We need a precision ball bearing for the spindles of small lathes, grinders and routers. Machine builders fit two per spindle and clamp them against each other with a nut, so each one takes thrust in one direction only. They want to fit them either way round, without shims, and get 25 to 75 N of preload. Fitters handle them loose on the bench, so a bearing must stay in one piece in the hand. The spindle housing looks after grease and dirt.

The seats are fixed: 20 mm shaft, 42 mm housing, 12 mm wide, to ISO 492 class 4. Shoulder fillets go up to R0.6. The shaft shoulder is 25 mm across and the housing shoulder is open to 37 mm. Other parts come right up to both sides, so anything that isn't a ring face stays at least 1 mm inside. Peak loads on one bearing are 5,000 N radial or 2,500 N thrust, not together. Normal duty is 12,000 rpm with 400 N radial, and I want 15,000 hours of rated life there. Top speed is 30,000 rpm on grease, and it can get to 100 °C.

Plan on 20,000 a year. We're a precision bearing shop: turning, hardening and fine grinding are our trade, and we do some plastic moulding. Two limits to design around. Our grinder needs a 7 micron band on an outside diameter this size. Our mould slides only move along the main axes, and mouldings scatter by nearly 0.2 mm. Tell me plainly if either one costs us a target.

## Design

## What the spindle asks for

The envelope is fixed, so the freedom lies in the 11 mm between shaft and housing. Three demands pull on it:

- **5,000 N radial peak.** The most loaded ball takes about 5F/(Z cos α), for Z balls at contact angle α. This sets ball size and count.
- **30,000 rpm on grease.** This favours a small contact angle and a light, well-guided cage.
- **One piece in the hand, preload without shims.** This shapes the outer ring and the final grinding.

## Thrust one way, and a full set of balls

| Choice | Option | Result at the brief's limits |
|---|---|---|
| Ring form | Deep groove, two full shoulders on each ring | Balls enter between off-centre rings, over about half the circle. Their centres lie at least 2·asin(6.35/31) = 23.6° apart, so 9 span 189° and about 9 fit: 14 × 9 × 6.35² = 5.1 kN static. Under 2% above the peak, too thin a margin |
| | **Angular contact, one full outer shoulder** | The outer ring goes on last, so the ball count is free |
| Contact angle | 25° | Easier on thrust, but ball spin on the raceway grows with sin α, to 1.6 times that at 15° |
| | **15°** | Thrust peak gives 2,500/(11 sin 15°) = 880 N per ball, well below the radial case |
| Balls | 7/32 in | 12 miss the life target at about 14,000 h; 13 reach about 16,000 h, with 1.3 mm cage bars |
| | 9/32 in, 11 off | Cage bars shrink to 1.0 mm and ring walls to 1.9 mm |
| | **1/4 in (6.35 mm), 11 off** | 6.0 kN static, 1.9 mm bars, 2.3 mm walls |
| Ball material | Ceramic | Lighter, but stiffer: about 12% more contact pressure, so 6.0/1.12³ = 4.3 kN. Fails |
| | **Steel** | Meets the load; heavier at top speed |

The balls run on a 31 mm pitch circle, midway between bore and outside. Both rings are then 2.3 mm thick at the groove bottoms.

Static rating: 14 × 11 × 6.35² × cos 15° = 6.0 kN, where 14 is the factor for these groove proportions.

Dynamic rating: 1.3 × 59 × cos 15°^0.7 × 11^(2/3) × 6.35^1.8 = 10.3 kN. Life at 400 N is (10,300/400)³ million turns, or about 23,700 h at 12,000 rpm.

## Grooves that set the angle

The groove radii are 0.52 of the ball diameter on the inner ring and 0.53 on the outer. The inner contact is the harder pressed, because ball and ring curve away from each other along the rolling path, so it gets the closer groove.

The two radii exceed the ball's by 0.3175 mm in total. A 15° angle therefore needs 2 × 0.3175 × (1 − cos 15°) = 0.022 mm of diametral play. Ball gauges a micron apart tune that play in each set.

Thrust enters the lower face of the inner ring, crosses the balls upward and outward, and leaves by the upper face of the outer ring. The outer shoulder there is 1.28 mm high.

## A lip that lets the ring on, then holds it

With no shoulder at all below the balls, the outer ring would lift off in the fitter's hand. A full shoulder would stop it going on. So the groove ends in a lip 0.036 mm high, at 37.29 mm diameter, which is 0.05 mm smaller than the circle round the seated balls.

Heat the outer ring to 120 °C and chill the rest to −20 °C, and the lip gains about 37.3 × 12×10⁻⁶ × 140 = 0.063 mm. It drops over with about 0.01 mm to spare. Below the lip the bore tapers out to 38 mm as a lead-in.

## Guiding the cage at 12,000 rpm

The cage turns at (1 − 6.35 cos 15°/31)/2 = 0.40 of shaft speed. At top speed its rim slides at about 22 m/s.

- **Guidance.** The 34.55 mm rim runs in the outer ring's 34.8 mm land with 0.25 mm of play. The pockets have 0.35 mm, so at the drawn sizes the cage meets the land while the balls are still free.
- **Heat and damp.** At 100 °C the cage outgrows the steel by about 0.055 mm. Moisture may add 0.10 mm. Both fit inside the 0.25 mm.
- **Width.** At 9 mm, the cage as drawn stays more than 1.2 mm inside both faces even when it floats. A 10 mm cage would break the 1 mm limit.
- **One way up.** The lower face is 35.3 mm across, too big for the land, so the outer ring won't go home over an inverted cage.

## Materials and routes at 20,000 a year

| Piece | Material | Route | What the route asks |
|---|---|---|---|
| Outer ring | 100Cr6, 60 to 64 HRC | Turn from tube, harden, grind, superfinish groove | Bore opens toward the narrow face, so outside, groove and land share one chucking |
| Inner ring | 100Cr6, 60 to 64 HRC | Same | Through bore, even section for the quench |
| Cage | PA6-GF30 | Mould a plain ring, turn the rim, drill the pockets, tumble | 1° draft, even 2.5 mm wall, at least 0.2 mm of stock on the rim |
| Balls, 11 | 100Cr6 | Bought | Stock 1/4 in size, one sorting lot per set |

Eleven radial pockets would need eleven slides, most of them off our axes, so the pockets are drilled. Moulding scatter of nearly 0.2 mm would swallow most of the land play, so the rim is turned. The mould's limits thus cost us extra machining, but no target.

Raceways are superfinished to Ra 0.03 micron, so that the oil film parts balls and rings. Both rings have 0.8 mm corners at both ends of their seats. An R0.6 fillet reaches 0.6 mm along each face, so a 0.5 mm chamfer would foul its last 0.1 mm.

## Building a matched set

1. Gauge the rings, pass only outsides within the 6 microns of class 4, choose the ball gauge and build on trial. Part the set and grind the faces until they lie flush within 0.001 mm under 50 N, on both sides.
2. Lay down the inner ring and set the cage round it, rim up, on a fixture that holds the pockets level with the groove.
3. Push each ball through its pocket from outside. Grease holds it.
4. Chill this group, heat the outer ring and lower it on, counterbore first.
5. Let the temperatures even out, then check runout, angle and face offset. Oil and pack.

When the nut closes a pair, the faces meet and the balls and raceways act as the spring.

## Check against the brief

| Target | Verdict |
|---|---|
| 20 × 42 × 12 mm, shoulders and fillets | Met: the 0.8 mm corners clear R0.6 fillets whichever way round the bearing sits. The 25 mm shoulder meets an inner ring face that starts at 21.6 mm, the 37 mm one an outer ring face that runs out to 40.4 mm |
| ISO 492 class 4 | **Missed on outside diameter**: our grinder needs 7 microns, class 4 allows 6. We gauge every outside and pass only rings within the 6; a trial batch has to show how many we lose. The other limits are drawn to class 4 |
| 5,000 N radial | Open: the static rating is 6.0 kN by calculation, but the contact patch reaches the lip. A larger outer groove radius or contact angle must bring it clear, with the ratings reworked; then to be tested |
| 2,500 N thrust | Met by calculation, 880 N per ball against about 2,820 N at the static rating |
| 15,000 h at 12,000 rpm, 400 N | Met by calculation, about 23,700 h |
| 30,000 rpm on grease | To be tested |
| 100 °C | Cage play holds by calculation; to be tested |
| Preload 25 to 75 N, either way round | Estimated 35 to 67 N before mounting; to be tested. A tight shaft fit or a hotter inner ring adds to it, so we still have to work out that rise and the shaft tolerance that keeps it under 75 N |
| Stays in one piece | Held by 0.05 mm of lip on diameter; pull-off force to be tested |
| 1 mm inside both faces | Met: 1.29 mm as drawn with the cage floated down, about 1.1 mm if 0.2 mm of moulding scatter all falls on that side |

Weak spots, of which the second and third are still open:

- The lip is no working shoulder. A strong reverse thrust pulls the bearing apart.
- The groove runs only 0.49 mm below its bottom before the lip. Near the radial peak the contact patch reaches about that far, so the groove or the contact angle has to change.
- At 30,000 rpm each ball is flung outward with about 26 N, against 18 N from preload, so the contact angles will shift. How far, and whether the balls then skid on the inner raceway, must be worked out before the speed test.
- The outer ring's narrow face has a flat only 1.0 mm wide.
- Rings and balls are matched sets and can't be mixed.

design.py (build123d, millimetres) builds the pieces and their assembly, and ends with product, the parts list, where each made piece names the folder of its shop programs. Its other words: bodies: what moves as one, the first standing still; joints: a tree, each at 0 in the pose drawn; couples: gears, screws, belts and cables; order: each copy with the way it comes from, and how far; show: about six seconds of the product at work; planet: wheels on a carrier; part_of: the larger machine; yearly: how many are made in a year; spec: the ratings, loads, sizes and flows of such a product; tolerances: datums, sizes and fits that matter, by piece.

FILE: design.py
"""Open angular contact ball bearing for spindles, lying with the outer ring's thrust face up."""
from math import cos, radians, sin, sqrt, tan

from build123d import *


STEEL = "bearing steel 100Cr6"
POLYAMIDE = "PA6-GF30"

BORE = 20  # ISO 15 shaft seat
OUTSIDE = 42  # ISO 15 housing seat
WIDTH = 12
CORNER = 0.8  # clears the R0.6 fillets of shaft and housing shoulders
CORNER_R = 2.5  # these corners are slightly crowned
EDGE_BREAK = 0.2

BALL_D = 6.35  # 1/4 inch, ISO 3290 grade 5
BALLS = 11
FIRST_BALL = -1  # degrees from +x
PITCH_D = (BORE + OUTSIDE) / 2
CONTACT = radians(15)  # contact angle
PRELOAD = 50  # newtons: light, for pairing either way round
PRELOAD_STEP = 0.006  # the rings spring this far along the axis as the preload draws their faces flush
RACEWAY_RA = 0.03  # microns: superfinished, so that the oil film parts balls and rings

INNER_LAND_D = 27.3
INNER_CHAMFER = 0.4
INNER_GROOVE_R = 0.52 * BALL_D

OUTER_LAND_D = 34.8
OUTER_CHAMFER = 0.5  # at the land
OUTER_GROOVE_R = 0.53 * BALL_D
LIP_GRIP = 0.05  # on diameter, over balls that lie at the bottom of the inner raceway
COUNTERBORE_D = 38  # at the narrow face, from which it tapers up to the lip as a lead-in

LAND_PLAY = 0.25  # on diameter: an oil film, and room for the polyamide to grow in heat and damp
POCKET_PLAY = 0.35  # more than at the land, so that the land guides the cage and the balls stay free
RIM_D = OUTER_LAND_D - LAND_PLAY
RIM_HEIGHT, RIM_RAMP = 3, 1  # the guiding rim, and the ramp below it
CAGE_D = 35.3  # at the lower face: too large for the land, so the cage fits one way up only
CAGE_BORE = 30
CAGE_RECESS = 1.5  # below the upper faces
CAGE_WIDTH = WIDTH - 2 * CAGE_RECESS  # the pockets lie midway
POCKET_D = BALL_D + POCKET_PLAY
DRAFT = radians(1)

# Places in the section, as (radius, height). Thrust runs up and out along the load line; preloaded, the faces are flush.
LOAD_LINE = Vector(cos(CONTACT), sin(CONTACT))
INNER_OFFSET = LOAD_LINE * (INNER_GROOVE_R - BALL_D / 2)
BALL_CENTRE = Vector(PITCH_D / 2, WIDTH / 2 - INNER_OFFSET.Y)
INNER_GROOVE = BALL_CENTRE + INNER_OFFSET
OUTER_GROOVE = BALL_CENTRE - LOAD_LINE * (OUTER_GROOVE_R - BALL_D / 2) - Vector(0, PRELOAD_STEP)
INNER_RACEWAY_D = 2 * (INNER_GROOVE.X - INNER_GROOVE_R)
LIP_D = INNER_RACEWAY_D + 2 * BALL_D - LIP_GRIP
LIP_Z = OUTER_GROOVE.Y - sqrt(OUTER_GROOVE_R**2 - (LIP_D / 2 - OUTER_GROOVE.X) ** 2)
POCKET = Plane.YZ.offset(PITCH_D / 2)
TURNS = PolarLocations(0, BALLS).locations

# Rolling without slip, in turns for one of the shaft: the cage, and each ball in its pocket.
CAGE_RATIO = (1 - BALL_D * cos(CONTACT) / PITCH_D) / 2
BALL_RATIO = -2 * CAGE_RATIO * (1 - CAGE_RATIO) * PITCH_D / BALL_D


def make_outer_ring():
    """A full shoulder above the raceway; a retaining lip and a counterbore below it."""
    outside, land, mouth = OUTSIDE / 2, OUTER_LAND_D / 2, COUNTERBORE_D / 2
    with BuildPart() as ring:
        with BuildSketch(Plane.XZ) as section:
            with BuildLine():
                wall = Polyline((outside - CORNER, WIDTH), (land, WIDTH), (land, LIP_Z), (LIP_D / 2, LIP_Z),
                                (mouth, 0), (outside - CORNER, 0))
                seat = Line((outside, CORNER), (outside, WIDTH - CORNER))
                RadiusArc(wall @ 0, seat @ 1, CORNER_R)
                RadiusArc(seat @ 0, wall @ 1, CORNER_R)
            make_face()
            with Locations(OUTER_GROOVE):
                Circle(OUTER_GROOVE_R, mode=Mode.SUBTRACT)
            narrow_face, *_, thrust_face = section.vertices().sort_by(Axis.X).group_by(Axis.Y)
            chamfer(thrust_face[0], OUTER_CHAMFER)
            chamfer(narrow_face[0], EDGE_BREAK)  # mouth of the counterbore
        revolve(axis=Axis.Z)
    return ring.part


def make_inner_ring():
    """A raceway between two equal shoulders. The lower face takes the thrust."""
    bore, land = BORE / 2, INNER_LAND_D / 2
    with BuildPart() as ring:
        with BuildSketch(Plane.XZ) as section:
            with BuildLine():
                wall = Polyline((bore + CORNER, 0), (land, 0), (land, WIDTH), (bore + CORNER, WIDTH))
                seat = Line((bore, CORNER), (bore, WIDTH - CORNER))
                RadiusArc(wall @ 0, seat @ 0, CORNER_R)
                RadiusArc(seat @ 1, wall @ 1, CORNER_R)
            make_face()
            chamfer(section.vertices().group_by(Axis.X)[-1], INNER_CHAMFER)
            with Locations(INNER_GROOVE):
                Circle(INNER_GROOVE_R, mode=Mode.SUBTRACT)
        revolve(axis=Axis.Z)
    return ring.part


def cage_blank():
    """The cage's ring as moulded, with draft inside and outside."""
    bore, outside, face, lean = CAGE_BORE / 2, CAGE_D / 2, CAGE_WIDTH / 2, CAGE_WIDTH * tan(DRAFT)
    with BuildPart() as blank:
        with BuildSketch(Plane.XZ) as section:
            Polygon((bore, face), (bore + lean, -face), (outside, -face), (outside - lean, face), align=None)
            fillet(section.vertices().sort_by(Axis.X)[0], EDGE_BREAK)
        revolve(axis=Axis.Z)
    return blank.part


def make_cage():
    """A one-piece cage with a closed round pocket for each ball. Its upper rim runs in the outer ring's land."""
    blank = cage_blank()
    rim, outside, face = RIM_D / 2, CAGE_D / 2, CAGE_WIDTH / 2
    foot = face - RIM_HEIGHT
    with BuildPart() as cage:
        add(blank)
        with BuildSketch(Plane.XZ):
            Polygon((rim, face), (rim, foot), (outside, foot - RIM_RAMP), (outside, face), align=None)
        revolve(axis=Axis.Z, mode=Mode.SUBTRACT)
        fillet(cage.faces().sort_by(Axis.Z)[-1].outer_wire().edges(), EDGE_BREAK)
        with BuildSketch(*[turn * POCKET.location for turn in TURNS]):
            Circle(POCKET_D / 2)
        extrude(amount=BALL_D / 2, both=True, mode=Mode.SUBTRACT)
    return cage.part


def make_ball():
    with BuildPart() as ball:
        Sphere(BALL_D / 2)
    return ball.part


CAGE_PLACE = Location((0, 0, BALL_CENTRE.Y), (0, 0, FIRST_BALL))
BALL_PLACES = [CAGE_PLACE * turn * Location(POCKET.origin) for turn in TURNS]
SEATS = list(enumerate(map(Plane, BALL_PLACES), 1))

# Limits for both rings, about the sizes as drawn. Heights and axial runout count from the thrust face.
RACEWAY_LIMITS = {"bottom_diameter": [-0.004, 0.004], "groove_radius": [-0.02, 0], "height": [-0.02, 0.02],
                  "roundness": 0.0005, "groove_form": 0.0003, "axial_runout": 0.004, "ra": RACEWAY_RA}
SEAT_LIMITS = {"roundness": 0.002, "runout_to_face": 0.004, "ra": 0.2}
FACE_LIMITS = {"width": [-0.12, 0], "parallel": 0.0025, "ra": 0.2}
ON_RIM = [-RIM_D / 2, 0, (CAGE_WIDTH - RIM_HEIGHT) / 2]

if __name__ == "__main__":
    outer_ring, inner_ring, cage, ball = make_outer_ring(), make_inner_ring(), make_cage(), make_ball()
    assembly = Compound(children=[
        Location((0, 0, 0)) * outer_ring,  # Outer ring-1
        Location((0, 0, 0)) * inner_ring,  # Inner ring-1
        CAGE_PLACE * cage,  # Cage-1
        *[place * ball for place in BALL_PLACES],  # Ball
    ])

product = {
    "name": "Angular contact ball bearing",
    "yearly": 20000,
    "part_of": "machine tool spindle",
    "pieces": {
        "Outer ring": {"folder": "outer_ring", "material": STEEL, "finish": "ground steel"},
        "Inner ring": {"folder": "inner_ring", "material": STEEL, "finish": "ground steel"},
        "Cage": {"folder": "cage", "material": POLYAMIDE, "finish": "dark grey plastic"},
        "Ball": {"bought": f"BALL {BALL_D}", "material": STEEL, "finish": "polished steel"},
    },
    "bodies": {"outer": ["Outer ring-1"], "inner": ["Inner ring-1"], "cage": ["Cage-1"],
               **{f"ball {n}": [f"Ball-{n}"] for n, _ in SEATS}},
    "joints": [
        {"name": "shaft", "type": "hinge", "on": "outer", "moves": "inner", "at": [0, 0, WIDTH / 2], "axis": [0, 0, 1]},
        # The cage also floats, along the axis by the play of its pockets and across it by that of the land
        {"name": "orbit", "type": "hinge", "on": "outer", "moves": "cage", "at": [0, 0, WIDTH / 2], "axis": [0, 0, 1]},
        # A ball has no axle and can turn any way; its hinge is the axis that it rolls about
        *[{"name": f"roll {n}", "type": "hinge", "on": "cage", "moves": f"ball {n}", "at": list(seat.origin),
           "axis": list(seat.z_dir * cos(CONTACT) - seat.x_dir * sin(CONTACT))} for n, seat in SEATS],
    ],
    "couples": [
        {"follows": "orbit", "drive": "shaft", "ratio": CAGE_RATIO, "between": ["Ball-1", "Inner ring-1"],
         "friction": True, "planet": True},
        *[{"follows": f"roll {n}", "drive": "shaft", "ratio": BALL_RATIO, "between": [f"Ball-{n}", "Inner ring-1"],
           "friction": True, "planet": True} for n, _ in SEATS],
    ],
    "order": [
        # Rings and balls come as a matched set, and go together the same way up as they were gauged
        {"put": ["Inner ring-1"]},
        # A fixture holds the cage level with the raceway, and grease the balls, until the outer ring is on
        {"put": ["Cage-1"], "from": [0, 0, 1], "travel": WIDTH},
        *[{"put": [f"Ball-{n}"], "from": list(seat.x_dir), "travel": 2 * BALL_D} for n, seat in SEATS],
        # The outer ring at 120 C drops over the rest at -20 C with 0.01 to spare; then its lip closes in
        {"put": ["Outer ring-1"], "from": [0, 0, 1], "travel": 2 * WIDTH},
    ],
    "show": [{"move": {"shaft": 900}, "seconds": 6, "steady": True}],
    "spec": {"size": [OUTSIDE, OUTSIDE, WIDTH], "grams": 65, "rpm": 35000, "celsius": [-20, 120],
             # The spindle's housing holds the outer ring, and an opposed bearing keeps the balls seated
             "loads": [{"on": "Inner ring-1", "newtons": 6000, "way": [1, 0, 0]},  # static radial rating
                       {"on": "Inner ring-1", "newtons": 3000, "way": [0, 0, 1]}]},  # thrust, toward the full shoulder
    "tolerances": {  # ISO 492 class 4; only the outside is ground to class 5, a micron wider, then sorted to class 4
        # Datums: the thrust face, then the seat, from which radial runout counts
        "Outer ring": {
            "datums": [[(OUTSIDE + OUTER_LAND_D) / 4, 0, WIDTH], [OUTSIDE / 2, 0, WIDTH / 2]],
            "features": [{"at": [OUTSIDE / 2, 0, WIDTH / 2], "size": [-0.007, 0], **SEAT_LIMITS},
                         {"at": [OUTER_LAND_D / 2, 0, WIDTH - CAGE_RECESS], "size": "H6", "position": 0.01, "ra": 0.4}],
            "raceway": {"radial_runout": 0.005, **RACEWAY_LIMITS}, "faces": FACE_LIMITS,
            "lip": {"rise_from_raceway": [-0.002, 0]}},
        "Inner ring": {
            "datums": [[(BORE + INNER_LAND_D) / 4, 0, 0], [BORE / 2, 0, WIDTH / 2]],
            "features": [{"at": [BORE / 2, 0, WIDTH / 2], "size": [-0.005, 0], **SEAT_LIMITS}],
            "raceway": {"radial_runout": 0.0025, **RACEWAY_LIMITS}, "faces": FACE_LIMITS},
        "Cage": {
            "datums": [[(CAGE_D + CAGE_BORE) / 4, 0, -CAGE_WIDTH / 2], ON_RIM],
            "features": [{"at": ON_RIM, "size": "h8", "ra": 1.6},
                         *[{"at": list((turn * POCKET.location).position), "size": "H10", "position": 0.1}
                           for turn in TURNS]]},
    },
    # Every set is gauged in a trial build. Balls of one ISO 3290 gauge, in steps of a micron, set play and angle;
    # then the faces are ground until the rings lie flush on both sides under the preload.
    # Last, a star is burnt on each ring's upper face where its runout is highest; no mark is drawn
    "acceptance": {"diametral_play": [0.020, 0.024], "contact_degrees": [13, 17],
                   "preload_newtons": PRELOAD, "face_offset_preloaded": [-0.001, 0.001]},
}
